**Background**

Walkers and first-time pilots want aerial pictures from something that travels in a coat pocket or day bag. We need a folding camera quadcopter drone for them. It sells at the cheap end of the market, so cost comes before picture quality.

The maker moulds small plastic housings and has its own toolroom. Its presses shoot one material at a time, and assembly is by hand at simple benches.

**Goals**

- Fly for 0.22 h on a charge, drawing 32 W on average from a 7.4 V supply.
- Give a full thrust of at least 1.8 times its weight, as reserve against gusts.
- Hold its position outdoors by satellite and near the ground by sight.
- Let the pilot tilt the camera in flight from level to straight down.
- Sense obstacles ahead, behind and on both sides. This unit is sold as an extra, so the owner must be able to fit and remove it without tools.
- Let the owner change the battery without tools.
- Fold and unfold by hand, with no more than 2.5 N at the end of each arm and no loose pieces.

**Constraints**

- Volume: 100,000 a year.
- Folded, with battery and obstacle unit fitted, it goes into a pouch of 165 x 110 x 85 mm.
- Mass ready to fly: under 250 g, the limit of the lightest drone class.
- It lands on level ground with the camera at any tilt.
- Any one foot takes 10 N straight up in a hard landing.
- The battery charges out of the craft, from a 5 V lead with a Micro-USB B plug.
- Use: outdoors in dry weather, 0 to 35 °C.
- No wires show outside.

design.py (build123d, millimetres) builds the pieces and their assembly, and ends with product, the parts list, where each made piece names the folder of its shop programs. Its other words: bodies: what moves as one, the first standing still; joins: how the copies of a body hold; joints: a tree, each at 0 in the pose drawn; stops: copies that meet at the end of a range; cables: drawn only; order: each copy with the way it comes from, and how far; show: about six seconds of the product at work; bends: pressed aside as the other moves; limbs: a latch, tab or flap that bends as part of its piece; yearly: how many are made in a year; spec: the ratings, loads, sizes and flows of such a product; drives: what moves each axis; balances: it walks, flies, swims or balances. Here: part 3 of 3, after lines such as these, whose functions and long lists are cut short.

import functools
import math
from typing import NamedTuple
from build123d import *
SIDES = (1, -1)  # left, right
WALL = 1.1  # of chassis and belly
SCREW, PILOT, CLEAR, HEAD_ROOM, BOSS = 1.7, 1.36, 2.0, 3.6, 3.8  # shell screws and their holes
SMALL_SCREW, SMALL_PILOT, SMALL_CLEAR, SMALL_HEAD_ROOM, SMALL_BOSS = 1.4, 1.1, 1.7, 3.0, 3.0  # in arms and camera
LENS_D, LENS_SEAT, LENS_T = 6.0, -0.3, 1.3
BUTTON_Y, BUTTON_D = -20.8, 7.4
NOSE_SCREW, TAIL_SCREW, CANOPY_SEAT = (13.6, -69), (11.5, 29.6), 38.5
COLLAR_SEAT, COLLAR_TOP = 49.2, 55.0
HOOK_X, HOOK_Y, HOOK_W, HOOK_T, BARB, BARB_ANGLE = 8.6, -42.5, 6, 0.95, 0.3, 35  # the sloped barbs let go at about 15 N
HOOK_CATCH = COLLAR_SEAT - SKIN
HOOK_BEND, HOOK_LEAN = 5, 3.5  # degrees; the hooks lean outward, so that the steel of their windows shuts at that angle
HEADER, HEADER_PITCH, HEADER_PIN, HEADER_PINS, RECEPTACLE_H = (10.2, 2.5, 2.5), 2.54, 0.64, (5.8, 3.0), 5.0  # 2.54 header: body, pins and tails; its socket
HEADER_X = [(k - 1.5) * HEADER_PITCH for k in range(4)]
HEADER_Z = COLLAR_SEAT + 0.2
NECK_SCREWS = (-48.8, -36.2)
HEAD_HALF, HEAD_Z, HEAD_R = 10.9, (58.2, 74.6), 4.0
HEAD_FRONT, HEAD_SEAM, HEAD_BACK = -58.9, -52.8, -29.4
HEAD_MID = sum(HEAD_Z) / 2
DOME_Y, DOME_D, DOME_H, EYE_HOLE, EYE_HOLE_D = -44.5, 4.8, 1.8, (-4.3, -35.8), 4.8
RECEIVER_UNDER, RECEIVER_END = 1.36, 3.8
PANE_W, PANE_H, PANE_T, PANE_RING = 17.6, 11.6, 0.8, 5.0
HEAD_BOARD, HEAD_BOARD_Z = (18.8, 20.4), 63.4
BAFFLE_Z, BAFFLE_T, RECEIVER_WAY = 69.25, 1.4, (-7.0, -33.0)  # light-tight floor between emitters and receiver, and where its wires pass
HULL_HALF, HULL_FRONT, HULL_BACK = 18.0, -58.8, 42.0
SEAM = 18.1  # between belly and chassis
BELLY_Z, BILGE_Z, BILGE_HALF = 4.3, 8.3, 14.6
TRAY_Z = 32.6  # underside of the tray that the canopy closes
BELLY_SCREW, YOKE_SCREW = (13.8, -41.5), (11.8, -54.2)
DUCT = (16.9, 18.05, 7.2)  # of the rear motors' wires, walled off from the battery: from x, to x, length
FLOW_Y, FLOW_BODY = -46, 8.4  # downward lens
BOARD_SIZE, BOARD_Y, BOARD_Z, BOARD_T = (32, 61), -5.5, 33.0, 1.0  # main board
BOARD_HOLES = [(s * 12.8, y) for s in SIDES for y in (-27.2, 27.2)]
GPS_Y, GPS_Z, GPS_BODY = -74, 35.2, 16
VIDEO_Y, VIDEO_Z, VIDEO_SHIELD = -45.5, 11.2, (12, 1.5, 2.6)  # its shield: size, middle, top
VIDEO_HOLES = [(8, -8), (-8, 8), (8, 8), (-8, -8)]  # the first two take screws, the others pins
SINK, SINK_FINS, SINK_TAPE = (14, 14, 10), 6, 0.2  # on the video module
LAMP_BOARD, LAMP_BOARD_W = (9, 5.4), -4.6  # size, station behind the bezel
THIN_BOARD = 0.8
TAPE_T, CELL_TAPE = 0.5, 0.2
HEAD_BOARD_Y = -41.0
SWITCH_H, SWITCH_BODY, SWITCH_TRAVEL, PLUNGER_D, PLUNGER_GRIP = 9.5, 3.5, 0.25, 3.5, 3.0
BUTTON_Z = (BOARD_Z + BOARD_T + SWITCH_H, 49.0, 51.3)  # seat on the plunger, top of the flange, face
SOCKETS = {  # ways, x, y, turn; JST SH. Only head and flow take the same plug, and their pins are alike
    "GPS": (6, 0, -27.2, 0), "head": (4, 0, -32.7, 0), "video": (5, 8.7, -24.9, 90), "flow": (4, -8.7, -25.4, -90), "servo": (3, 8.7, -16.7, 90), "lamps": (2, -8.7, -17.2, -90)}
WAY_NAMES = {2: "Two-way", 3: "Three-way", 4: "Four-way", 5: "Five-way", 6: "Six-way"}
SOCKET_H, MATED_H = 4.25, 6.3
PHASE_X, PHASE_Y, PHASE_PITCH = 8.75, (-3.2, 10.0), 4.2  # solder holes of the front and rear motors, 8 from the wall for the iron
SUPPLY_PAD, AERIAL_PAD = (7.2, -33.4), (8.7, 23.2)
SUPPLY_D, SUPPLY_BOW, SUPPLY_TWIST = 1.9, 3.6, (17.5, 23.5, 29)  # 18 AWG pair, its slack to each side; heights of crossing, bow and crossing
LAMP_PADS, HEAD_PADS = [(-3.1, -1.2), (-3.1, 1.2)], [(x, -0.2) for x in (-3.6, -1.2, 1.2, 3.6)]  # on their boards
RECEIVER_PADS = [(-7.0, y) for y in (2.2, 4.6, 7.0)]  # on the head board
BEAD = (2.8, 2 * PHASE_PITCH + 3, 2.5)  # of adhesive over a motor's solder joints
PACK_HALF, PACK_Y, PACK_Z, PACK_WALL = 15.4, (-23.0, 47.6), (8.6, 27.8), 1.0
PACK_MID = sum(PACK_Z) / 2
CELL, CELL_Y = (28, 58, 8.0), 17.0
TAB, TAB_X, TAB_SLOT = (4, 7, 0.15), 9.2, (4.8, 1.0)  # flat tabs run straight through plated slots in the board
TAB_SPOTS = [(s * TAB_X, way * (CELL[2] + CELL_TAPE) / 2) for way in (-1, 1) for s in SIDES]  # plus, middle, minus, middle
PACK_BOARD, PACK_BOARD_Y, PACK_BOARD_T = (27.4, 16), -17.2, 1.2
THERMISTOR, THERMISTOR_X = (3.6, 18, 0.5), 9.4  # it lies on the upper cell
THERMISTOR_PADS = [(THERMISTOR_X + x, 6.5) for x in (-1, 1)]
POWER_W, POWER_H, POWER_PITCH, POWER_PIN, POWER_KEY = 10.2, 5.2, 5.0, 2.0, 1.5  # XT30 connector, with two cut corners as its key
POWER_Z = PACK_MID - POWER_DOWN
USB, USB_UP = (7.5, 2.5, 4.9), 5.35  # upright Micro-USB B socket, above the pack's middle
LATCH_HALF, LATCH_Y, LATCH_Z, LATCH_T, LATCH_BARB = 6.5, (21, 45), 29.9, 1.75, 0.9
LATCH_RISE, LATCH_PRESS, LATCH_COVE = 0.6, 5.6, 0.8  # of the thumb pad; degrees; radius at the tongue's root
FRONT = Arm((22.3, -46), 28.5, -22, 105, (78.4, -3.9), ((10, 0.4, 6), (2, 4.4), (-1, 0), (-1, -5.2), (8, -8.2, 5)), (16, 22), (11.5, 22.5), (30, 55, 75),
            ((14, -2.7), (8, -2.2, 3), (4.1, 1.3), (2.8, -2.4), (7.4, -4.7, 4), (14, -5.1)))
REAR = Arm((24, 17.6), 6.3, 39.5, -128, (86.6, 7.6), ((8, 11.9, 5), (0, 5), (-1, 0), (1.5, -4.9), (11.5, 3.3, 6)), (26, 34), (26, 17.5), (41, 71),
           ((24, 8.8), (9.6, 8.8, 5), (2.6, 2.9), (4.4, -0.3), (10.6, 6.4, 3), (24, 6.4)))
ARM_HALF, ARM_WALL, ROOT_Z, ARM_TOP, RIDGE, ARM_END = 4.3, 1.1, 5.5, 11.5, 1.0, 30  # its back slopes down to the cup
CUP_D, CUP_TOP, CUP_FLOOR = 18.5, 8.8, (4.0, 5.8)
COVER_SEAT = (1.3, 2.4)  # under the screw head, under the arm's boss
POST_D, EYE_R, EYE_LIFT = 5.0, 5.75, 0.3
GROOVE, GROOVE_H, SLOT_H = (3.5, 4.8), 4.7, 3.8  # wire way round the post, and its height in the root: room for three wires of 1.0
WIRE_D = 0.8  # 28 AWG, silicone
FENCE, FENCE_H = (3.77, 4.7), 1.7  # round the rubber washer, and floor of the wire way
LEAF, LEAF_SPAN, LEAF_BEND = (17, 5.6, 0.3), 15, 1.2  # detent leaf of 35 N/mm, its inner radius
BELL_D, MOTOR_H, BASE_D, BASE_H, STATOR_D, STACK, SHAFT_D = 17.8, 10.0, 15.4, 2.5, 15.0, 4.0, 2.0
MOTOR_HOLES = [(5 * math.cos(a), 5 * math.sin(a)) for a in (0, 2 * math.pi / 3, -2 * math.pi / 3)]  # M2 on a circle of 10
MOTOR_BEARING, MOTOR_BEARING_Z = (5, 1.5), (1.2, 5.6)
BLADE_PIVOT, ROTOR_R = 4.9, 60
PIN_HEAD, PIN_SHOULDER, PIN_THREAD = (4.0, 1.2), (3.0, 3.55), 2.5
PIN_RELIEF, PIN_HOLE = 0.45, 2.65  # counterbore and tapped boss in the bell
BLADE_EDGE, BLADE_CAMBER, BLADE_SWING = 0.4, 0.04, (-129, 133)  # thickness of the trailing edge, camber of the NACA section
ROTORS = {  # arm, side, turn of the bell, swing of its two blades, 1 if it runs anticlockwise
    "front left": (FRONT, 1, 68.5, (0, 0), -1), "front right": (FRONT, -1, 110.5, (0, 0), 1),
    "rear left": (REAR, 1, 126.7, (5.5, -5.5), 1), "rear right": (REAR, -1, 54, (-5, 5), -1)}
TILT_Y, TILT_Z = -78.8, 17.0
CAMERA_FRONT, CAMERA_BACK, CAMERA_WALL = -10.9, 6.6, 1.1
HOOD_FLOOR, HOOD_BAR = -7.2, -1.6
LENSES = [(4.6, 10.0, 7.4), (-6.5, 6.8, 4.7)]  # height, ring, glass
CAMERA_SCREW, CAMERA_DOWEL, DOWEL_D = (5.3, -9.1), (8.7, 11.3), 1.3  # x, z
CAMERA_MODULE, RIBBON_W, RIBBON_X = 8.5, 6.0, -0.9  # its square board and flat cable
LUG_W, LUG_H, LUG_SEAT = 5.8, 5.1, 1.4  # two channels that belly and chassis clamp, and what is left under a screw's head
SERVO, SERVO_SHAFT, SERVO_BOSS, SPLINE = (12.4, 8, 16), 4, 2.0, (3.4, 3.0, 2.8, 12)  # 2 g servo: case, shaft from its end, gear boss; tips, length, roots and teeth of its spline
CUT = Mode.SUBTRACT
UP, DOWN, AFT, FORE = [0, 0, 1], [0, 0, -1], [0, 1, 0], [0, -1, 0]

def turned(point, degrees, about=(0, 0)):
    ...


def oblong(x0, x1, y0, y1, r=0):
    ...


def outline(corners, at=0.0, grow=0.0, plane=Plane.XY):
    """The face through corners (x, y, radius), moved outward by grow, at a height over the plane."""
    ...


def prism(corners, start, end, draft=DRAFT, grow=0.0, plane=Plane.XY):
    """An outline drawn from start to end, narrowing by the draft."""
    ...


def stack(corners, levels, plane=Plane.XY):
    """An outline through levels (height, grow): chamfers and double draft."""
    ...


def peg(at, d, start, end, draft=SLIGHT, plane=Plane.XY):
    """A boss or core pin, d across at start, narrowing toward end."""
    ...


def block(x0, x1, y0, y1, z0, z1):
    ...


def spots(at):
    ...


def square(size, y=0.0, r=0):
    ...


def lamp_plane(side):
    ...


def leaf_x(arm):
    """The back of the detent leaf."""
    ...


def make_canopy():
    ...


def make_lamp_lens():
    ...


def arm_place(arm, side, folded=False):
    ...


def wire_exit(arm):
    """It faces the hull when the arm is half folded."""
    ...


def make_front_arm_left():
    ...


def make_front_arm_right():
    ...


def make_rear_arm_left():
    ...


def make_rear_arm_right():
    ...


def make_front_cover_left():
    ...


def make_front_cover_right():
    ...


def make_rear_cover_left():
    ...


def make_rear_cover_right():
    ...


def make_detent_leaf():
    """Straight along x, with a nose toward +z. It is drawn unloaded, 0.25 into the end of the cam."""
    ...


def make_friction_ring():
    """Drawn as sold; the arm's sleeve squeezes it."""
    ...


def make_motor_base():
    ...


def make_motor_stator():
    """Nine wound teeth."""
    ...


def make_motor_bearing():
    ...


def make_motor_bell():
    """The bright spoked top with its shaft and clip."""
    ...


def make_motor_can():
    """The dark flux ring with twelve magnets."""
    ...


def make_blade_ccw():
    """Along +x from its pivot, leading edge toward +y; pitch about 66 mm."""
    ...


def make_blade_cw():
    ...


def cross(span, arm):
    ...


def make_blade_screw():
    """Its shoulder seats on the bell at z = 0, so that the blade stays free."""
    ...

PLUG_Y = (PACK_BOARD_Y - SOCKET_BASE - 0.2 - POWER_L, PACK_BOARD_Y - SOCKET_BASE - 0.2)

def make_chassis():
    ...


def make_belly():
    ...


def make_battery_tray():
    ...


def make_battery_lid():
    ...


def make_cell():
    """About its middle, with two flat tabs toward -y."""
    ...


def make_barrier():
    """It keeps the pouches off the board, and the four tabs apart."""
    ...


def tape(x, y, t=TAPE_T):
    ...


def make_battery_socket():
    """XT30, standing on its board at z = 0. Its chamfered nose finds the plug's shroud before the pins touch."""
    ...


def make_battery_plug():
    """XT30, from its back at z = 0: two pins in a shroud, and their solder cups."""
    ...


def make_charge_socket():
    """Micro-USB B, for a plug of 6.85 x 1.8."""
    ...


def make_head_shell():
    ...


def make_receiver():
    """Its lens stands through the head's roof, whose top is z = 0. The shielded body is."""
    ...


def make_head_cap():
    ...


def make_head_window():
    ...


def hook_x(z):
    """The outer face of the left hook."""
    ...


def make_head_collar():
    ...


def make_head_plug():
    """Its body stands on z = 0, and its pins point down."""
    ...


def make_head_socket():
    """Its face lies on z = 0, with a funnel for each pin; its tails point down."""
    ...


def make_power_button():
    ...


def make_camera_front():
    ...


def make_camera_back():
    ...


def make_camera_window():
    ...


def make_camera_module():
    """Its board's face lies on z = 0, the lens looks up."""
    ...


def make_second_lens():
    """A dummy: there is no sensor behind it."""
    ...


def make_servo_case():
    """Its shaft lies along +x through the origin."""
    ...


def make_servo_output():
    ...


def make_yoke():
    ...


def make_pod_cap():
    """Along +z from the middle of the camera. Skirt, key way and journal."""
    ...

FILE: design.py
# ---------------------------------------------------------------- boards and modules

def bare_board(size, thick, holes=()):
    with BuildPart() as board:
        with BuildSketch():
            RectangleRounded(*size, 1)
            for at, d in holes:
                with Locations(at):
                    Circle(d / 2, mode=CUT)
        extrude(amount=thick)
    return board.part


def make_main_board():
    return bare_board(BOARD_SIZE, BOARD_T, [(p, 2.0) for p in BOARD_HOLES])


def make_head_board():
    return bare_board(HEAD_BOARD, THIN_BOARD)


def make_battery_board():
    with BuildPart() as board:
        add(bare_board(PACK_BOARD, PACK_BOARD_T))
        with BuildSketch():
            with Locations(*TAB_SPOTS):
                SlotOverall(*TAB_SLOT)
        extrude(amount=PACK_BOARD_T, mode=CUT)
    return board.part


def make_lamp_board():
    return bare_board(LAMP_BOARD, THIN_BOARD)


def make_wire_anchor():
    """A bead of adhesive round three phase wires, which keeps the hinge's pull off their solder joints."""
    with BuildPart() as bead:
        add(stack(oblong(-BEAD[0] / 2, BEAD[0] / 2, -BEAD[1] / 2, BEAD[1] / 2, 1.2), [(0, 0), (BEAD[2] - 0.6, -0.1), (BEAD[2], -0.55)]))
        add([peg((0, k * PHASE_PITCH), WIRE_D + 0.1, 0, BEAD[2], 0) for k in (-1, 0, 1)], mode=CUT)
    return bead.part


def make_gps_module():
    with BuildPart() as module:
        add(prism(square(GPS_BODY), 0, 1.6, 0))  # shielded receiver
        add(prism(oblong(-9, 9, -9, 12, 1), 1.6, 2.4, 0))  # its board, with the compass at the tail
        add(block(-1.5, 1.5, 8.3, 11.3, 2.4, 3.3))
    return module.part


def make_gps_patch():
    with BuildPart() as patch:
        add(prism(oblong(-7.5, 7.5, -7.5, 7.5, 1.5), 2.4, 6.4, 0))
        add([block(-5.8, 5.8, -5.8, 5.8, 6.4, 6.45), peg((0, 1.2), 1.8, 6.4, 6.9, 20)])
    return patch.part


def make_video_module():
    size, middle, top = VIDEO_SHIELD
    with BuildPart() as module:
        add(bare_board((20, 20), THIN_BOARD, [(p, SMALL_CLEAR) for p in VIDEO_HOLES]))
        add([prism(square(size, middle), THIN_BOARD, top, 0), block(-4, 4, -9.5, -6.5, THIN_BOARD, 2), peg((8.4, 3), 2, THIN_BOARD, 2, 0)])  # shield, camera socket, aerial socket
    return module.part


def make_heat_sink():
    """About 25 K/W."""
    with BuildPart() as sink:
        Box(*SINK[:2], 1.5, align=(Align.CENTER, Align.CENTER, Align.MIN))
        with BuildSketch():
            with GridLocations((SINK[0] - 0.8) / (SINK_FINS - 1), 0, SINK_FINS, 1):
                Rectangle(0.8, SINK[1])
        extrude(amount=SINK[2])
    return sink.part


def make_flow_module():
    with BuildPart() as module:
        add([peg((0, 0), 6, -0.9, 0.1, 0), prism(square(FLOW_BODY), 0, 2.4, 0), prism(oblong(-6.5, 6.5, -6, 7, 1), 2.4, 3.2, 0)])
        add(peg((0, 0), 3.6, -0.9, -0.4, 40), mode=CUT)
    return module.part


def make_switch_body():
    with BuildPart() as body:
        Box(6, 6, SWITCH_BODY, align=(Align.CENTER, Align.CENTER, Align.MIN))
        add(block(-3.9, 3.9, -0.7, 0.7, 0, 0.3))
        add(peg((0, 0), PLUNGER_D + 0.1, SWITCH_BODY - 0.8 - SWITCH_TRAVEL, SWITCH_H, 0), mode=CUT)
    return body.part


def make_switch_plunger():
    with BuildPart() as plunger:
        add(peg((0, 0), PLUNGER_D, SWITCH_BODY - 0.8, SWITCH_H, 0))
    return plunger.part


def socket(ways):
    """JST SH top-entry header, 1.0 mm pitch."""
    with BuildPart() as header:
        Box(ways + 2, 2.9, SOCKET_H, align=(Align.CENTER, Align.CENTER, Align.MIN))
        add([block(-ways / 2 - 0.5, ways / 2 + 0.5, -0.95, 0.95, 1.3, 5), block(-ways / 2 - 1, -ways / 2, 0.2, 0.8, 2.5, 5)], mode=CUT)
    return header.part


def plug(ways):
    with BuildPart() as housing:
        add([block(-ways / 2 - 0.48, ways / 2 + 0.48, -0.965, 0.965, 1.3, MATED_H), block(-ways / 2 - 0.9, -ways / 2, 0.25, 0.75, 2.6, MATED_H)])  # with its key
        add(block(-ways / 2 - 1, ways / 2 + 1, -1.4, 1.4, MATED_H - 1, MATED_H))
    return housing.part


def pan_screw(d, length, head, high, point):
    """Cross-recessed; the shank points to -z."""
    with BuildPart() as screw:
        with BuildSketch(Plane.XZ):
            Polygon((0, -length), (point[0] / 2, -length), (d / 2, point[1] - length), (d / 2, 0), (head / 2, 0), (head / 2, 0.55 * high), (0.34 * head, high), (0, high), align=None)
        revolve(axis=Axis.Z)
        extrude(outline(cross(0.55 * head, 0.14 * head), high), amount=0.6 * high, dir=(0, 0, -1), mode=CUT)
    return screw.part


# ---------------------------------------------------------------- places

def motor_place(name):
    arm, side = ROTORS[name][:2]
    return arm_place(arm, side) * Location((arm.motor[0], side * arm.motor[1], CUP_FLOOR[1]))


def bell_place(name):
    return Location(motor_place(name).position, (0, 0, ROTORS[name][2]))


def pivot_place(name, k):
    return bell_place(name) * Location((0, 0, MOTOR_H), (0, 0, 180 * k)) * Location((BLADE_PIVOT, 0, 0), (0, 0, ROTORS[name][3][k]))


def upward(x, y, z):
    """A screw that is driven from below."""
    return Location((x, y, z), (180, 0, 0))


def facing_forward(y, z):
    return Location((0, y, z), (90, 0, 0))


ARMS = [ROTORS[name][:2] for name in ROTORS]
CAMERA = Location((0, TILT_Y, TILT_Z))
BOARD_TOP = BOARD_Z + BOARD_T
SOCKET_PLACES = {count: [Location((x, y, BOARD_TOP), (0, 0, turn)) for ways, x, y, turn in SOCKETS.values() if ways == count] for count in WAY_NAMES}
LAMP_BOARD_PLACES = [lamp_plane(s).offset(LAMP_BOARD_W).location for s in SIDES]
CELL_Z = [PACK_Z[0] + PACK_WALL + k * (CELL[2] + CELL_TAPE) for k in (0, 1)]
CELL_TOP, CELL_FRONT = CELL_Z[1] + CELL_TAPE + CELL[2], CELL_Y - CELL[1] / 2
SINK_PLACE = Location((0, VIDEO_Y + VIDEO_SHIELD[1], VIDEO_Z + VIDEO_SHIELD[2]))

if __name__ == "__main__":
    origin = Location()
    leaf, ring, lens, lamp_board, pod_cap = make_detent_leaf(), make_friction_ring(), make_lamp_lens(), make_lamp_board(), make_pod_cap()
    base, stator, bearing, bell, can = make_motor_base(), make_motor_stator(), make_motor_bearing(), make_motor_bell(), make_motor_can()
    blade_cw, blade_ccw, blade_screw, cell, cell_tape = make_blade_cw(), make_blade_ccw(), make_blade_screw(), make_cell(), tape(22, 50, CELL_TAPE)
    shell_screw, hinge_screw = (pan_screw(SCREW, length, 3.2, 1.4, (0.3, 1.36)) for length in (5, 12))

    small_screw, motor_screw = pan_screw(SMALL_SCREW, 4, 2.7, 1.16, (0.3, 1.12)), pan_screw(2, 4, 4, 1.6, (1.5, 0.24))
    sockets, plugs, anchor = {ways: socket(ways) for ways in WAY_NAMES}, {ways: plug(ways) for ways in WAY_NAMES}, make_wire_anchor()
    assembly = Compound(children=[
        origin * make_chassis(),  # Chassis-1
        origin * make_canopy(),  # Canopy-1
        origin * make_belly(),  # Belly-1
        *[lamp_plane(s).offset(LENS_SEAT).location * lens for s in SIDES],  # Lamp lens
        *[place * lamp_board for place in LAMP_BOARD_PLACES],  # Lamp board
        Location((0, BUTTON_Y, 0)) * make_power_button(),  # Power button-1
        arm_place(FRONT, 1) * make_front_arm_left(),  # Front arm left-1
        arm_place(FRONT, -1) * make_front_arm_right(),  # Front arm right-1
        arm_place(REAR, 1) * make_rear_arm_left(),  # Rear arm left-1
        arm_place(REAR, -1) * make_rear_arm_right(),  # Rear arm right-1
        arm_place(FRONT, 1) * make_front_cover_left(),  # Front cover left-1
        arm_place(FRONT, -1) * make_front_cover_right(),  # Front cover right-1
        arm_place(REAR, 1) * make_rear_cover_left(),  # Rear cover left-1
        arm_place(REAR, -1) * make_rear_cover_right(),  # Rear cover right-1
        *[Plane(origin=(s * leaf_x(a), a.pivot[1], a.z + ROOT_Z + 0.1 + LEAF[1] / 2), x_dir=(0, s, 0), z_dir=(s, 0, 0)).location * leaf for a, s in ARMS],  # Detent leaf
        *[arm_place(a, s) * Location((0, 0, ROOT_Z - EYE_LIFT)) * ring for a, s in ARMS],  # Friction ring
        *[motor_place(name) * base for name in ROTORS],  # Motor base
        *[motor_place(name) * stator for name in ROTORS],  # Motor stator
        *[motor_place(name) * Location((0, 0, z)) * bearing for name in ROTORS for z in MOTOR_BEARING_Z],  # Motor bearing
        *[bell_place(name) * bell for name in ROTORS],  # Motor bell
        *[bell_place(name) * can for name in ROTORS],  # Motor can
        *[pivot_place(name, k) * blade_cw for name in ROTORS if ROTORS[name][4] < 0 for k in (0, 1)],  # Propeller blade CW
        *[pivot_place(name, k) * blade_ccw for name in ROTORS if ROTORS[name][4] > 0 for k in (0, 1)],  # Propeller blade CCW
        *[pivot_place(name, k) * blade_screw for name in ROTORS for k in (0, 1)],  # Blade screw, thread lock
        origin * make_yoke(),  # Camera yoke-1
        *[Plane(origin=(0, TILT_Y, TILT_Z), x_dir=(0, 1, 0), z_dir=(s, 0, 0)).location * pod_cap for s in SIDES],  # Pod cap
        CAMERA * make_camera_front(),  # Camera front-1
        CAMERA * make_camera_back(),  # Camera back-1
        CAMERA * facing_forward(CAMERA_FRONT + PANE_T, 0) * make_camera_window(),  # Camera window-1
        CAMERA * facing_forward(HOOD_FLOOR + 1.0, LENSES[0][0]) * make_camera_module(),  # Camera module-1
        CAMERA * facing_forward(HOOD_FLOOR, LENSES[1][0]) * make_second_lens(),  # Second lens-1
        CAMERA * make_servo_case(),  # Tilt servo case-1
        CAMERA * make_servo_output(),  # Tilt servo output-1
        origin * make_head_collar(),  # Head collar-1
        origin * make_head_shell(),  # Head shell-1
        origin * make_head_cap(),  # Head cap-1
        facing_forward(HEAD_FRONT + PANE_T, HEAD_MID) * make_head_window(),  # Head window-1
        Location((0, HEAD_BOARD_Y, HEAD_BOARD_Z)) * make_head_board(),  # Head board-1
        Location((0, DOME_Y, HEAD_Z[1])) * make_receiver(),  # Infrared receiver-1
        Location((0, HOOK_Y, HEADER_Z)) * make_head_plug(),  # Head plug-1
        Location((0, HOOK_Y, HOOK_CATCH)) * make_head_socket(),  # Head socket-1
        Location((0, BOARD_Y, BOARD_Z)) * make_main_board(),  # Main board-1
        *[Location((s * PHASE_X, y, BOARD_TOP)) * anchor for y in PHASE_Y for s in SIDES],  # Wire anchor
        Location((0, BUTTON_Y, BOARD_TOP)) * make_switch_body(),  # Power switch body-1
        Location((0, BUTTON_Y, BOARD_TOP)) * make_switch_plunger(),  # Power switch plunger-1
        *[place * sockets[2] for place in SOCKET_PLACES[2]],  # Two-way socket
        *[place * plugs[2] for place in SOCKET_PLACES[2]],  # Two-way plug
        *[place * sockets[3] for place in SOCKET_PLACES[3]],  # Three-way socket
        *[place * plugs[3] for place in SOCKET_PLACES[3]],  # Three-way plug
        *[place * sockets[4] for place in SOCKET_PLACES[4]],  # Four-way socket
        *[place * plugs[4] for place in SOCKET_PLACES[4]],  # Four-way plug
        *[place * sockets[5] for place in SOCKET_PLACES[5]],  # Five-way socket
        *[place * plugs[5] for place in SOCKET_PLACES[5]],  # Five-way plug
        *[place * sockets[6] for place in SOCKET_PLACES[6]],  # Six-way socket
        *[place * plugs[6] for place in SOCKET_PLACES[6]],  # Six-way plug
        Location((0, GPS_Y, GPS_Z - TAPE_T)) * tape(12, 12),  # GPS tape-1
        Location((0, GPS_Y, GPS_Z)) * make_gps_module(),  # GPS module-1
        Location((0, GPS_Y, GPS_Z)) * make_gps_patch(),  # GPS patch-1
        Location((0, VIDEO_Y, VIDEO_Z)) * make_video_module(),  # Video module-1
        SINK_PLACE * tape(VIDEO_SHIELD[0], VIDEO_SHIELD[0], SINK_TAPE),  # Thermal tape-1
        SINK_PLACE * Location((0, 0, SINK_TAPE)) * make_heat_sink(),  # Heat sink-1
        Location((0, FLOW_Y, BELLY_Z + WALL)) * make_flow_module(),  # Optical flow module-1
        Location((0, PLUG_Y[0], POWER_Z), (-90, 0, 0)) * make_battery_plug(),  # Battery plug-1
        origin * make_battery_tray(),  # Battery tray-1
        origin * make_battery_lid(),  # Battery lid-1
        *[Location((0, CELL_Y, z)) * cell_tape for z in CELL_Z],  # Cell tape
        *[Location((0, CELL_Y, z + CELL_TAPE + CELL[2] / 2), (0, turn, 0)) * cell for z, turn in zip(CELL_Z, (180, 0))],  # Battery cell
        facing_forward(CELL_FRONT, CELL_Z[1] + CELL_TAPE / 2) * make_barrier(),  # Cell barrier-1
        Location((THERMISTOR_X, CELL_FRONT + THERMISTOR[1] / 2, CELL_TOP)) * tape(*THERMISTOR),  # Thermistor-1
        facing_forward(PACK_BOARD_Y + PACK_BOARD_T, PACK_MID) * make_battery_board(),  # Battery board-1
        facing_forward(PACK_BOARD_Y, POWER_Z) * make_battery_socket(),  # Battery socket-1
        facing_forward(PACK_BOARD_Y, PACK_MID + USB_UP) * make_charge_socket(),  # Charge socket-1
        *[upward(s * a.pivot[0], a.pivot[1], a.z + ROOT_Z - EYE_LIFT - WALL) * hinge_screw for a, s in ARMS],  # Hinge screw
        *[Location((x, BOARD_Y + y, BOARD_TOP)) * shell_screw for x, y in BOARD_HOLES],  # Shell screw
        *[upward(*p, SEAM - LUG_SEAT) * shell_screw for p in spots(YOKE_SCREW)],  # Shell screw
        *[upward(*p, SEAM - WALL) * shell_screw for p in spots(BELLY_SCREW)],  # Shell screw
        *[upward(*p, CANOPY_SEAT - WALL) * shell_screw for p in spots(NOSE_SCREW) + spots(TAIL_SCREW)],  # Shell screw
        *[arm_place(a, s) * upward(u, s * a.motor[1], COVER_SEAT[0]) * small_screw for a, s in ARMS for u in a.screws],  # Small screw
        *[CAMERA * Location((x, 1.0, z), (-90, 0, 0)) * small_screw for x, z in spots(CAMERA_SCREW)],  # Small screw
        *[upward(0, y, COLLAR_TOP - 1.0) * small_screw for y in NECK_SCREWS],  # Small screw
        *[Location((x, VIDEO_Y + y, VIDEO_Z + THIN_BOARD)) * small_screw for x, y in VIDEO_HOLES[:2]],  # Small screw
        *[motor_place(name) * upward(x, y, CUP_FLOOR[0] - CUP_FLOOR[1]) * motor_screw for name in ROTORS for x, y in MOTOR_HOLES],  # Motor screw, nylon patch
    ])


# ---------------------------------------------------------------- product

GREY, GUNMETAL, BLACK = "#909295 plastic", "#505255 plastic", "#27282a plastic"
MOTOR = "brushless outrunner motor 1504, 2200 KV, 7.4 V, 7.5 A, shaft 2"
SERVO_NAME = "hobby servo 2 g, 5 V, plastic gears 250:1, potentiometer, 0.02 N m"
SWITCH_NAME = "two-terminal tactile push switch, 6 x 6 x 9.5, 3.5 N, 12 V 0.05 A"
GPS_NAME = "GPS receiver module with compass and ceramic patch aerial 15 x 15, 3.3 V"


def made(name, material, finish, **more):
    return {name: {"folder": name.lower().replace(" ", "_"), "material": material, "finish": finish, **more}}


def bought(name, what, material, finish, grams, **more):
    return {name: {"bought": what, "material": material, "finish": finish, "grams": grams, **more}}


def copies(name, first, last=None):
    return [f"{name}-{k}" for k in range(first, (last or first) + 1)]


def tapped(at, start, end):
    return {"male": False, "d": 2, "pitch": 0.4, "from": [*at, start], "to": [*at, end]}


BLADE_SCREW, MOTOR_SCREW = "Blade screw, thread lock", "Motor screw, nylon patch"
LIMBS = {name: f"{name.split()[0].title()} %s {name.split()[1]}" for name in ROTORS}
PIECES = {
    **made("Chassis", "ABS", "#74767a plastic"), **made("Canopy", "ABS", GREY), **made("Belly", "ABS", GUNMETAL), **made("Power button", "ABS", GREY),
    **{k: v for name in ROTORS for kind in ("arm", "cover") for k, v in made(LIMBS[name] % kind, "ABS", "#808285 plastic").items()},
    **made("Lamp lens", "PC", "white plastic"), **made("Detent leaf", "stainless spring steel 301", "stainless steel", flexible=True),
    **made("Propeller blade CW", "PA6", "#37383a plastic"), **made("Propeller blade CCW", "PA6", "#37383a plastic"),
    BLADE_SCREW: {"folder": "blade_screw", "material": "bolt steel 23MnB4", "finish": "nickel",
                  "threads": [{"male": True, "d": 2, "pitch": 0.4, "from": [0, 0, -0.4], "to": [0, 0, -PIN_THREAD]}]},
    **made("Camera yoke", "ABS", "#626467 plastic"), **made("Pod cap", "ABS", "#626467 plastic"), **made("Camera front", "ABS", BLACK), **made("Camera back", "ABS", BLACK),
    **made("Camera window", "PC", "clear"), **made("Head window", "PC", "#0c0c0e plastic"),
    **made("Head collar", "ABS", BLACK), **made("Head shell", "ABS", GUNMETAL), **made("Head cap", "ABS", GUNMETAL),
    **made("Battery tray", "ABS", GUNMETAL), **made("Battery lid", "ABS", GUNMETAL), **made("Cell barrier", "foam", "black foam"),
    **{k: v for name in ("Main", "Head", "Battery", "Lamp") for k, v in made(f"{name} board", "FR4", "green plastic").items()},
    **bought("Motor base", MOTOR, "aluminium 7075", "black anodised", 1.0, threads=[tapped(p, 0, BASE_H) for p in MOTOR_HOLES]),
    **bought("Motor stator", MOTOR, "copper on silicon steel", "#3b2a22 paint", 4.4),
    **bought("Motor bearing", MOTOR, "bearing steel", "steel", 0.15),
    **bought("Motor bell", MOTOR, "aluminium and steel", "aluminium", 1.0, threads=[tapped(p, MOTOR_H - PIN_RELIEF, MOTOR_H - PIN_HOLE) for p in spots((BLADE_PIVOT, 0))]),
    **bought("Motor can", MOTOR, "steel and magnets", "#3c3d40 paint", 2.3),
    **bought("Tilt servo case", SERVO_NAME, "ABS", "black plastic", 1.9), **bought("Tilt servo output", SERVO_NAME, "acetal", "white plastic", 0.1),
    **bought("Camera module", "camera module 8.5 x 8.5 with lens and flat cable, 2.8 V", "glass and plastic", "#59606e plastic", 0.8),
    **bought("Second lens", "plano-convex lens 4.7", "acrylic", "#59606e plastic", 0.03),
    **bought("Power switch body", SWITCH_NAME, "pa6", "black plastic", 0.25), **bought("Power switch plunger", SWITCH_NAME, "pom", "grey plastic", 0.08),
    **{k: v for ways, word in WAY_NAMES.items() for kind in ("socket", "plug")
       for k, v in bought(f"{word} {kind}", f"JST SH {kind}, {ways} ways, 1.0 mm pitch, 1 A", "pa6", "white plastic", 0.02 * ways).items()},
    **bought("GPS module", GPS_NAME, "circuit board", "blue paint", 2.0), **bought("GPS patch", GPS_NAME, "ceramic", "#d9c3a0 paint", 4.0),
    **bought("GPS tape", "double-sided foam tape 12 x 12 x 0.5", "foam", "black foam", 0.03), **bought("Cell tape", "double-sided tape 22 x 50 x 0.2", "foam", "white foam", 0.1),
    **bought("Video module", "WiFi video transmitter module 5 GHz, 5 V 1.5 W", "circuit board", "blue paint", 3.0),
    **bought("Heat sink", "finned heat sink 14 x 14 x 10", "aluminium", "black anodised", 2.3), **bought("Thermal tape", "double-sided thermal tape 12 x 12 x 0.2", "silicone", "white plastic", 0.05),
    **bought("Head plug", "pin header, 4 ways, 2.54 mm pitch, 3 A", "pa6 and brass", "black plastic", 0.2), **bought("Head socket", "socket strip, 4 ways, 2.54 mm pitch, 5 high, 3 A", "pa6 and brass", "black plastic", 0.25),
    **bought("Optical flow module", "optical flow camera module, 3.3 V 0.1 W", "circuit board", "black plastic", 1.0),
    **bought("Battery cell", "lithium polymer pouch cell 802858, 3.7 V, 1.3 Ah, 25 C", "foil pouch, lithium polymer", "silver foil", 28),
    **bought("Thermistor", "film thermistor NTC 10k with leads", "polyimide", "#b5651d plastic", 0.05),
    **bought("Battery plug", "battery connector plug XT30, 2 poles, 15 A continuous, 30 A peak", "pa6 and brass", "yellow plastic", 0.9),
    **bought("Battery socket", "battery connector socket XT30, 2 poles, 15 A continuous, 30 A peak", "pa6 and brass", "yellow plastic", 0.9),
    **bought("Charge socket", "Micro-USB B socket, upright, 5 V 1.8 A", "stainless steel and pa6", "steel", 0.25),
    **bought("Infrared receiver", "infrared receiver 38 kHz with lens and shield, 3.3 V", "epoxy", "#0c0c0e plastic", 0.4),
    **bought("Wire anchor", "neutral-cure silicone adhesive, a bead", "silicone", "white plastic", 0.06),
    **bought("Friction ring", "rubber washer 5 x 7 x 2, NBR 60 Shore A", "rubber NBR", "black rubber", 0.05),
    "Hinge screw": {"bought": "TAPPING 1.7x12"}, "Shell screw": {"bought": "TAPPING 1.7x5"},
    "Small screw": {"bought": "TAPPING 1.4x4"}, MOTOR_SCREW: {"bought": "ISO7045 M2x4"}}

SMALL_SCREWS = iter(copies("Small screw", 1, 16))
COVER_SCREWS = {name: [next(SMALL_SCREWS) for _ in ROTORS[name][0].screws] for name in ROTORS}
CAMERA_SCREWS, HEAD_SCREWS, VIDEO_SCREWS = ([next(SMALL_SCREWS) for _ in range(2)] for _ in range(3))
BODIES, JOINTS, DRIVES, STOPS, ARM_GROUPS, GATHERED, FOLDED = {"frame": ["Chassis-1"]}, [], [], [], {}, {}, {}
for n, (name, (arm, side, turn, swings, hand)) in enumerate(ROTORS.items(), 1):
    shell, cover, host = LIMBS[name] % "arm" + "-1", LIMBS[name] % "cover" + "-1", "Chassis-1" if arm is FRONT else "Belly-1"
    fixed, turning = [f"Motor base-{n}", f"Motor stator-{n}", *copies("Motor bearing", 2 * n - 1, 2 * n)], [f"Motor bell-{n}", f"Motor can-{n}"]
    motor_screws, cover_screws = copies(MOTOR_SCREW, 3 * n - 2, 3 * n), COVER_SCREWS[name]
    BODIES[f"{name} arm"] = [shell, cover, *fixed, *motor_screws, *cover_screws]
    BODIES[f"{name} rotor"] = turning + copies(BLADE_SCREW, 2 * n - 1, 2 * n)
    toward_root = 90 + arm.heading + 6 * (arm is FRONT)  # of the bell, with both blades gathered over the arm
    GATHERED[name] = {f"{name} rotor": round(((toward_root if side > 0 else -toward_root) - turn + 180) % 360 - 180, 1),
                      f"{name} blade 1": 90 - swings[0], f"{name} blade 2": -90 - swings[1]}
    FOLDED[name] = {f"{name} fold": side * arm.fold}
    JOINTS += [{"name": f"{name} fold", "type": "hinge", "on": "frame", "moves": f"{name} arm", "at": list(arm_place(arm, side).position), "axis": UP,
                "range": sorted([0, side * arm.fold]), "after": dict(GATHERED[name]), "holds_by": [f"Detent leaf-{n}", shell], "lifted": arm is FRONT},  # the friction ring holds it too
               {"name": f"{name} rotor", "type": "hinge", "on": f"{name} arm", "moves": f"{name} rotor", "at": list(motor_place(name).position), "axis": UP}]
    for k in (0, 1):
        BODIES[f"{name} blade {k + 1}"] = [f"Propeller blade {'CCW' if hand > 0 else 'CW'}-{k + 1 + 2 * (arm is REAR)}"]
        JOINTS.append({"name": f"{name} blade {k + 1}", "type": "hinge", "on": f"{name} rotor", "moves": f"{name} blade {k + 1}", "at": list(pivot_place(name, k).position), "axis": UP,
                       "range": sorted(round(hand * end - swings[k], 1) for end in BLADE_SWING), "holds_by": "load"})  # the spin flings it out, and at rest it swings freely as far as its twin
    DRIVES.append({"joint": f"{name} rotor", "by": [f"Motor stator-{n}", f"Motor can-{n}"], "rated": 0.012, "peak": 0.02, "speed": 11200 * 6})  # at 3.2 A, and at the 5 A to which its controller limits it
    STOPS += [{"joint": f"{name} fold", "at": end, "between": [shell, host]} for end in (0, side * arm.fold)]
    ARM_GROUPS[name] = {"group": name, "steps": [{"put": [shell]}, {"put": fixed + turning, "from": UP, "travel": 15}, {"put": motor_screws, "from": DOWN, "travel": 12},
                                                 {"put": [cover], "from": DOWN, "travel": 12}, {"put": cover_screws, "from": DOWN, "travel": 8}]}
for joint in JOINTS:  # the rear arms fold first
    if joint["name"] in ("front left fold", "front right fold"):
        behind = "rear " + joint["name"].split()[1]
        joint["after"] |= GATHERED[behind] | FOLDED[behind]

BATTERY = ["Battery tray-1", "Battery lid-1", *copies("Cell tape", 1, 2), *copies("Battery cell", 1, 2), "Cell barrier-1", "Thermistor-1", "Battery board-1", "Battery socket-1", "Charge socket-1"]
BODIES |= {"camera": ["Camera front-1", "Camera back-1", "Camera window-1", "Camera module-1", "Second lens-1", "Tilt servo case-1", *CAMERA_SCREWS],
           "head": [*[f"Head {name}-1" for name in ("collar", "shell", "cap", "window", "board", "plug")], "Infrared receiver-1", *HEAD_SCREWS],
           "battery": BATTERY, "button": ["Power button-1", "Power switch plunger-1"]}
JOINTS += [{"name": "camera tilt", "type": "hinge", "on": "frame", "moves": "camera", "at": [0, TILT_Y, TILT_Z], "axis": [1, 0, 0], "range": [0, 90]},
           {"name": "battery", "type": "slide", "on": "frame", "moves": "battery", "at": [0, 0, PACK_MID], "axis": AFT, "range": [0, 70], "comes_out": True,
            "after": {"battery latch": LATCH_PRESS}},
           {"name": "head", "type": "slide", "on": "frame", "moves": "head", "at": [0, HOOK_Y, COLLAR_SEAT], "axis": UP, "range": [0, 8], "comes_out": True,
            "after": {"left hook": HOOK_BEND, "right hook": HOOK_BEND}, "holds_by": "hand"},  # its hooks hold it on its seat; past them it is in the user's hand
           {"name": "power button", "type": "slide", "on": "frame", "moves": "button", "at": [0, BUTTON_Y, BUTTON_Z[2]], "axis": DOWN, "range": [0, SWITCH_TRAVEL],
            "holds_by": ["Power switch plunger-1", "Power switch body-1"]}]
STOPS.append({"joint": "head", "at": 0, "between": ["Head collar-1", "Canopy-1"]})
DRIVES.append({"joint": "camera tilt", "by": ["Tilt servo case-1", "Tilt servo output-1"], "rated": 0.007, "peak": 0.02, "speed": 30})

SOCKET_COPIES, PLUG_COPIES = ([name for ways, word in WAY_NAMES.items() for name in copies(f"{word} {kind}", 1, len(SOCKET_PLACES[ways]))] for kind in ("socket", "plug"))
JOINS = [*[[s, "Main board-1", "solder"] for s in [*SOCKET_COPIES, "Power switch body-1"]],
         *[[p, s, "press"] for p, s in zip(PLUG_COPIES, SOCKET_COPIES)],  # held by friction, and pulled by hand
         *[[f"Lamp lens-{k}", "Canopy-1", "glue"] for k in (1, 2)], *[[f"Lamp board-{k}", "Canopy-1", "glue"] for k in (1, 2)],
         *[[f"Pod cap-{k}", "Camera yoke-1", "glue"] for k in (1, 2)], ["Tilt servo output-1", "Pod cap-1", "press"],
         *[[f"{name}-1", "Camera front-1", "glue"] for name in ("Camera window", "Camera module", "Second lens")], ["Power button-1", "Power switch plunger-1", "press"],
         ["Head plug-1", "Head collar-1", "glue"], ["Head socket-1", "Canopy-1", "glue"], ["Head cap-1", "Head shell-1", "glue"], ["Head window-1", "Head cap-1", "glue"], ["Head board-1", "Head shell-1", "glue"],
         ["GPS tape-1", "Chassis-1", "glue"], ["GPS module-1", "GPS tape-1", "glue"],
         ["Optical flow module-1", "Belly-1", "glue"], ["Thermal tape-1", "Video module-1", "glue"], ["Heat sink-1", "Thermal tape-1", "glue"],
         *[[bead, "Main board-1", "glue"] for bead in copies("Wire anchor", 1, 4)],
         ["Infrared receiver-1", "Head shell-1", "glue"], ["Charge socket-1", "Battery board-1", "solder"],
         ["Battery lid-1", "Battery tray-1", "weld"],  # ultrasonically, along a fine ridge that is left out
         ["Cell tape-1", "Battery tray-1", "glue"], ["Battery cell-1", "Cell tape-1", "glue"],
         ["Cell tape-2", "Battery cell-1", "glue"], ["Battery cell-2", "Cell tape-2", "glue"], ["Battery socket-1", "Battery board-1", "solder"], ["Battery board-1", "Battery tray-1", "glue"],
         *[[name, "Battery board-1", "solder"] for name in copies("Battery cell", 1, 2)], *[[f"{name}-1", "Battery cell-2", "glue"] for name in ("Cell barrier", "Thermistor")]]


def step(what, way, travel=20):
    return {"put": [what] if isinstance(what, str) else what, "from": list(way), "travel": travel}


ORDER = [
    {"put": ["Chassis-1"]},
    {"group": "main board", "steps": [{"put": ["Main board-1"]}, step(SOCKET_COPIES, UP), step(["Power switch body-1", "Power switch plunger-1"], UP)]},
    step("@main board", UP), step(copies("Shell screw", 1, 4), UP),
    step("Battery plug-1", DOWN, 7),  # its leads are soldered to the board beforehand, and it has come down through the tunnel's roof with them
    {"group": "camera front", "steps": [{"put": ["Camera front-1"]}, step("Camera module-1", AFT), step("Second lens-1", FORE), step("Camera window-1", FORE)]},
    {"group": "camera", "steps": [{"put": ["Camera back-1"]}, step(["Tilt servo case-1", "Tilt servo output-1"], FORE), step("@camera front", FORE), step(CAMERA_SCREWS, AFT)]},
    {"group": "gimbal", "steps": [{"put": ["Camera yoke-1"]}, step("@camera", FORE, 30), step("Pod cap-1", [1, 0, 0]), step("Pod cap-2", [-1, 0, 0])]},
    step("@gimbal", DOWN, 35), step(copies("Shell screw", 5, 6), DOWN),
    ARM_GROUPS["rear left"], ARM_GROUPS["rear right"],
    {"group": "belly", "steps": [
        {"put": ["Belly-1"]}, step("Optical flow module-1", UP), step("Video module-1", UP), step(VIDEO_SCREWS, UP), step("Thermal tape-1", UP), step("Heat sink-1", UP),
        step(copies("Friction ring", 3, 4), UP), step("@rear left", UP), step("@rear right", UP), step(copies("Detent leaf", 3, 4), UP)]},
    step("@belly", DOWN, 35),  # while it is still 25 off, the flat cable is plugged in and the motors' wires are started in their ducts
    step(copies("Shell screw", 7, 8), DOWN, 25), step(copies("Hinge screw", 3, 4), DOWN),
    step(copies("Friction ring", 1, 2), UP), ARM_GROUPS["front left"], step("@front left", UP, 45), ARM_GROUPS["front right"], step("@front right", UP, 45),
    step(copies("Detent leaf", 1, 2), UP), {"put": copies("Wire anchor", 1, 4), "in_place": "poured"}, step("GPS tape-1", UP), step(["GPS module-1", "GPS patch-1"], UP), step(PLUG_COPIES, UP),
    step("Power button-1", UP),
    {"group": "collar", "steps": [{"put": ["Head collar-1"]}, step("Head plug-1", DOWN)]},
    {"group": "head", "steps": [
        {"put": ["Head shell-1"]}, {"put": ["Infrared receiver-1"], "path": [[0, 0, -3.6], [0, -25, 0]]}, step("Head board-1", FORE, 25), step("Head cap-1", FORE, 30), step("Head window-1", FORE),
        step("@collar", DOWN), step(HEAD_SCREWS, DOWN)]},
    {"group": "canopy", "steps": [{"put": ["Canopy-1"]}, *[step(f"Lamp lens-{k}", lamp_plane(s).z_dir) for k, s in enumerate(SIDES, 1)], step(copies("Lamp board", 1, 2), DOWN),
                                  step("Head socket-1", DOWN)]},  # the leads of socket and lamps are plugged in just before it is shut
    step("@canopy", UP, 25), step(copies("Shell screw", 9, 12), DOWN, 45), step(copies("Hinge screw", 1, 2), DOWN, 45),
    *[step(BODIES[f"{name} blade {k}"][0], UP) for k in (1, 2) for name in ROTORS], step(copies(BLADE_SCREW, 1, 8), UP),
    {"group": "battery board", "steps": [{"put": ["Battery board-1"]}, step(["Battery socket-1", "Charge socket-1"], FORE)]},
    {"group": "cells", "steps": [{"put": ["Battery cell-1"]}, step("Cell tape-2", UP), step("Battery cell-2", UP), step("Thermistor-1", UP), step("Cell barrier-1", FORE), step("@battery board", FORE)]},
    {"group": "battery", "steps": [{"put": ["Battery tray-1"]}, step("Cell tape-1", UP), step("@cells", UP), step("Battery lid-1", UP)]},
    step("@battery", AFT, 72), step("@head", UP)]

SPIN = lambda turns: {f"{name} rotor": ROTORS[name][4] * 360 * turns for name in ROTORS}
PARKED = {joint: value + SPIN(4).get(joint, 0) for name in ROTORS for joint, value in GATHERED[name].items()}
SHOW = [{"move": SPIN(2) | {"camera tilt": 90}, "seconds": 1.3, "steady": True}, {"move": SPIN(4) | {"camera tilt": 0}, "seconds": 1.3, "steady": True},
        {"move": {joint: value for joint, value in PARKED.items() if "rotor" in joint}, "seconds": 0.4},
        {"move": {joint: value for joint, value in PARKED.items() if "blade" in joint}, "seconds": 0.7},
        {"move": FOLDED["rear left"] | FOLDED["rear right"], "seconds": 1.1}, {"move": FOLDED["front left"] | FOLDED["front right"], "seconds": 1.1}]


def cable(d, colour, *points):
    """Through (body, place, direction) or, on the frame, (place, direction)."""
    through = [[p[0] if len(p) > 2 else "frame", [round(v, 2) for v in Vector(p[-2])], [round(v, 3) for v in Vector(p[-1]).normalized()]] for p in points]
    return {"d": d, "finish": f"{colour} plastic", "through": through}


def phase_wire(name, k):
    """From the stator down the arm, round the hinge post, up through the eye and on to the main board."""
    arm, side = ROTORS[name][:2]
    (motor, middle), run = arm.motor, 1 if arm is FRONT else -1
    up, lay = WIRE_D * (k - 1), (WIRE_D + 0.1) * (k - 1)  # the three lie one over the other in the arm, and side by side outside it
    ring, level, lane = sum(GROOVE) / 2, ROOT_Z - EYE_LIFT + FENCE_H + 1.5 * WIRE_D + up, middle + run * 2.35
    leave = (wire_exit(arm) + 180) % 360 - 180 + run * (4 - 14 * (k - 1))
    around = lambda angle: ((*turned((ring, 0), angle), level), (*turned((0, run), angle), 0))
    slot = lambda x, y, u, v: ((x, y, level), (u, v, 0))
    root = [slot(10, middle + 0.2, -1, 0.1), slot(6.2, -2.3, -0.8, 0.6), around(12)] if arm is FRONT else [slot(12, middle, -1, -0.08), slot(6.6, 4.6, -0.72, -0.7), around(0)]
    inside = [((motor - 6.3, middle - run * lay, CUP_FLOOR[1] + 2.2), DOWN), ((motor - 9.8, middle + run * (0.7 - lay), 3.1), (-1, run * 0.35, 0)), ((motor - 16, lane, 4.2 + up), (-1, 0, 0.2)),
              ((arm.ramp[1] + 7, lane, level), (-1, 0, 0)), slot(arm.slot[0][0] + 1, middle + run * 0.3, -1, -run * 0.1), *root, around(run * 70), around(leave - run * 34),
              ((*turned((ring, 0), leave), level + 2.4), UP), ((*turned((ring, 0), leave), ARM_TOP + 0.6), UP)]
    place = arm_place(arm, side)
    held = [(f"{name} arm", (place * Pos(x, side * y, z)).position, (*turned((u, side * v), place.orientation.Z), w)) for (x, y, z), (u, v, w) in inside]
    (x, y), pad = arm.pivot, PHASE_Y[arm is REAR] + PHASE_PITCH * (k - 1)
    if arm is FRONT:
        free = [((x - 6.5, y - lay, 44.6), (-1, 0, 0)), ((x - 10 - lay, y + 5, 44), (0, 1, -0.1)), ((12.5 - lay, -24, 41), AFT), ((PHASE_X + 1.5, pad - 4, 40.5 + lay), (-0.4, 1, 0))]
    else:
        riser = (sum(DUCT[:2]) / 2, y + 1.5 * lay)
        free = [((riser[0] + 0.8, riser[1], 22), (-0.7, 0, 1)), ((*riser, 26), UP), ((*riser, 36), UP), (((riser[0] + PHASE_X) / 2, (riser[1] + pad) / 2, 41 - 0.8 * lay), (PHASE_X - riser[0], pad - riser[1], 0))]
    free += [((PHASE_X, pad, BOARD_TOP + BEAD[2] + 0.2), DOWN), ((PHASE_X, pad, BOARD_TOP), DOWN)]
    return cable(WIRE_D, ("red", "black", "yellow")[k], *held, *[((side * x, y, z), (side * u, v, w)) for (x, y, z), (u, v, w) in free])


def supply_lead(side):
    """From the battery plug to the main board. The pair is twisted one turn, which keeps its field off the compass, and loosely, so that the plug can drop out of its holder."""
    (x, y), (low, middle, high), lay = SUPPLY_PAD, SUPPLY_TWIST, side * (SUPPLY_D / 2 + 0.1)
    return cable(SUPPLY_D, "red" if side > 0 else "black", ((side * POWER_PITCH / 2, PLUG_Y[0] - 1.8, POWER_Z), (-side, -side * 0.9 - 0.2, 1)), ((0, y - lay, low), (-side, 0, 1.2)),
                 ((-side * SUPPLY_BOW, y, middle), (0, side * 0.2, 1)), ((0, y + lay, high), (side, 0, 0.5)), ((side * x, y, BOARD_Z), (side * 0.7, 0, 1)))


def plug_top(name, along=0):
    _, x, y, turn = SOCKETS[name]
    return (*turned((along, 0), turn, (x, y)), BOARD_TOP + MATED_H), UP


def lamp_wire(side, k):
    """32 AWG. The two lamps' wires of one colour are crimped in one contact."""
    plane, lane = lamp_plane(side), 0.7 * k
    start = plug_top("lamps", k - 0.5 + 0.2 * side)
    x, y, _ = start[0]
    return cable(0.4, ("red", "black")[k], start, ((x + side * 1.5 + 1.5, y - 3.5, 45.6 + lane), (side * 0.6 + 0.4, -0.7 + 0.2 * side, 0) if side < 0 else (1, -0.9, 0)), ((side * 9.8, -42, 45.3 + lane), (0, -1, 0)),
                 ((side * 10.2, -72, 44.6 + lane), (0, -1, 0)), (plane.from_local_coords((*LAMP_PADS[k], LAMP_BOARD_W - 4)), plane.z_dir), (plane.from_local_coords((*LAMP_PADS[k], LAMP_BOARD_W)), plane.z_dir))


def to_camera(x, z):
    """From the notch in the hull's front into the camera's back, in a loop that is 11 mm longer than the gap, for the tilt."""
    return [((x, HULL_FRONT + 0.6, SEAM + 3.5), FORE), ((x, HULL_FRONT - 3, SEAM + 7), UP), ((x, HULL_FRONT - 6.7, SEAM + 10.5), FORE), ("camera", (x, TILT_Y + CAMERA_BACK, TILT_Z + z), FORE)]


HEAD_COLOURS = ("red", "black", "white", "yellow")
RIBBON_Z = -SERVO_SHAFT - 0.9  # it lies flat under the servo

# Rails. 7.4 V, 13.4 A at full throttle and 20.6 A at the drives' peak: two cells of 32 A > 30 A fuse and protector on the battery board > XT30 connector > 18 AWG pair > main board.
#   Charging, out of the craft: Micro-USB 5 V, 1 A > step-up charger that balances the cells, 8.4 V, 0.5 A > the same fuse and protector > cells.
#   5 V, 2 A: step-down on the main board, latched on by the power button > video module 0.3 A, tilt servo 0.3 A, lamps 0.03 A.
#   3.3 V, 0.6 A: regulator on the main board > processor, gyro, barometer, radio, current amplifiers; GPS and compass, optical flow, obstacle head. 2.8 V: video module > camera.
# Motors: each has a controller and six MOSFETs with a shunt and its amplifier (0.25 V an ampere), limited to 5 A, and three 28 AWG wires through arm and hinge; they are sensorless and have no brake.
# Tilt servo, with its potentiometer: a pulse output, three-core lead. GPS: six cores; video: five; head (through its plug and socket) and flow: four; the head's receiver: three;
#   camera: flat cable; lamps: a transistor, a pair each; the cells' thermistor: a pair to the protector.
# There is no stop button: the handset or too much tilt drops the line that arms all four controllers, and the power button shuts the craft down.
CABLES = [
    *[phase_wire(name, k) for name in ROTORS for k in range(3)],
    *[supply_lead(s) for s in SIDES],
    *[cable(0.3, "black", ("battery", ((x + THERMISTOR_X) / 2, CELL_FRONT, CELL_TOP + THERMISTOR[2] / 2), FORE), ("battery", (x, CELL_FRONT - 1.7, CELL_TOP + 0.1), (0, -1, -0.4)),
            ("battery", (x, PACK_BOARD_Y + PACK_BOARD_T, PACK_MID + z), (0, -1, -0.3))) for x, z in THERMISTOR_PADS],
    *[lamp_wire(s, k) for s in SIDES for k in (0, 1)],

    *[cable(0.6, colour, plug_top("head", k - 1.5), ((k - 1.5, -35.3, 42.8), FORE), ((k - 1.5, -38, 39), DOWN), ((k - 1.5, -44, 35), FORE), ((k - 1.5, -57, 38.5), UP), ((k - 1.5, -52, 42), AFT),
            ((x, HOOK_Y - 2.6, 38.2), AFT), ((x, HOOK_Y, HOOK_CATCH - RECEPTACLE_H - 2), UP))  # with a loop that lets the canopy be lifted
      for k, (colour, x) in enumerate(zip(HEAD_COLOURS, HEADER_X))],
    *[cable(0.6, colour, ("head", (pin, HOOK_Y, HEADER_Z + HEADER[2] + HEADER_PINS[1]), UP), ("head", (x, HEAD_BOARD_Y + y, HEAD_BOARD_Z), UP)) for colour, pin, (x, y) in zip(HEAD_COLOURS, HEADER_X, HEAD_PADS)],
    *[cable(0.4, colour, *[("head", *p) for p in (((1.3 * (k - 1), DOME_Y + RECEIVER_END, HEAD_Z[1] - RECEIVER_UNDER - 1.3), AFT), ((x + 1.6, RECEIVER_WAY[1] - 1.8 - 0.5 * k, 71.9), (-0.7, 0.7, 0)),
            ((x + 0.45 * (k - 1), RECEIVER_WAY[1], BAFFLE_Z), DOWN), ((x, HEAD_BOARD_Y + y, HEAD_BOARD_Z + THIN_BOARD), DOWN))])
      for k, (colour, (x, y)) in enumerate(zip(("white", "black", "red"), RECEIVER_PADS))],
    cable(1.2, "grey", plug_top("GPS"), ((4.4, -32, 45.2), (0.5, -1, 0)), ((7, -42, 42), (0, -1, -0.3)), ((4, -55, 39), (-0.3, -1, -0.1)), ((0, GPS_Y + 12, GPS_Z + 2.8), FORE)),
    cable(1.0, "grey", plug_top("video"), ((8.9, -30.5, 45), FORE), ((8.8, -45, 35), (0, -0.2, -1)), ((8.6, -47, VIDEO_Z + THIN_BOARD), DOWN)),
    cable(1.0, "grey", plug_top("flow"), ((-8.2, -30.5, 45), FORE), ((-8.4, -44, 35), (0, -0.2, -1)), ((-11.4, -47.5, 13), DOWN), ((-6.5, -47.5, BELLY_Z + WALL + 2.8), (1, 0, 0))),
    *[cable(0.6, colour, plug_top("servo", k - 1), ((7.7 + 0.7 * k, -22.5, 46), FORE), ((6.4 + 0.7 * k, -37, 41.5), (-0.1, -1, -0.7)), ((x + 1.5, -48, 32), (-0.1, -0.5, -1)),
            *to_camera(x, -3), ("camera", (x, TILT_Y + SERVO[1] / 2, TILT_Z - 3), FORE)) for k, (colour, x) in enumerate(zip(("orange", "red", "brown"), (2.7, 3.4, 4.1)))],
    cable(0.3, "orange", ((RIBBON_X, VIDEO_Y - 9.5, VIDEO_Z + 1.4), FORE), ((RIBBON_X, VIDEO_Y - 11, VIDEO_Z + 3.2), UP), ((RIBBON_X, VIDEO_Y - 6.4, 21), UP),
          ((RIBBON_X, VIDEO_Y - 8, TRAY_Z - 1.2), FORE), ((RIBBON_X, VIDEO_Y - 10.4, 25), DOWN), *to_camera(RIBBON_X, RIBBON_Z),  # with a loop of 36 mm in the hull, for shutting the belly
          *[("camera", (RIBBON_X, TILT_Y + y, TILT_Z + z), way) for y, z, way in ((-3.4, RIBBON_Z, FORE), (-5.2, RIBBON_Z + 1.8, UP), (-5.2, LENSES[0][0] - CAMERA_MODULE / 2, UP))]),
    cable(0.8, "black", ((AERIAL_PAD[0], AERIAL_PAD[1], BOARD_TOP), UP), ((AERIAL_PAD[0] - 2, AERIAL_PAD[1] - 6, 43), (-0.3, -1, 0.1)), ((4, AERIAL_PAD[1] - 26, 45), FORE)),
    cable(0.8, "black", ((8.4, VIDEO_Y + 3, VIDEO_Z + 2), UP), ((11, VIDEO_Y + 0.5, 21), (0.5, -0.5, 1)), ((14.5, VIDEO_Y - 3.5, 30), UP))]

product = {
    "name": "Folding camera quadcopter drone", "yearly": 100000, "balances": True,
    "pieces": PIECES, "bodies": BODIES, "joins": JOINS, "joints": JOINTS, "drives": DRIVES, "stops": STOPS,
    "bends": [["Detent leaf-1", "Front arm left-1"]],  # each of the four arms bends its own leaf in the same way
    "limbs": [{"name": "battery latch", "of": "Battery lid-1", "box": [[-LATCH_HALF - 0.2, LATCH_Y[0] + 2, LATCH_Z - 0.3], [LATCH_HALF + 0.2, LATCH_Y[1] + 1, LATCH_Z + 3]],
               "at": [0, LATCH_Y[0] + 2, LATCH_Z + LATCH_T / 2], "axis": [-1, 0, 0], "range": [0, LATCH_PRESS]},
              *[{"name": f"{name} hook", "of": "Head collar-1", "box": [[s * (HOOK_X - 0.4) - 1.3, HOOK_Y - HOOK_W, 45], [s * (HOOK_X - 0.4) + 1.3, HOOK_Y + HOOK_W, COLLAR_TOP - 1.3]],
                 "at": [s * (hook_x(COLLAR_TOP - 1.3) - HOOK_T / 2), HOOK_Y, COLLAR_TOP - 1.3], "axis": [0, s, 0], "range": [0, HOOK_BEND]} for name, s in zip(("left", "right"), SIDES)]],
    "cables": CABLES, "order": ORDER, "show": SHOW,
    "spec": {"grams": 212, "volts": 7.4, "watts": 32, "run_hours": 0.22}}
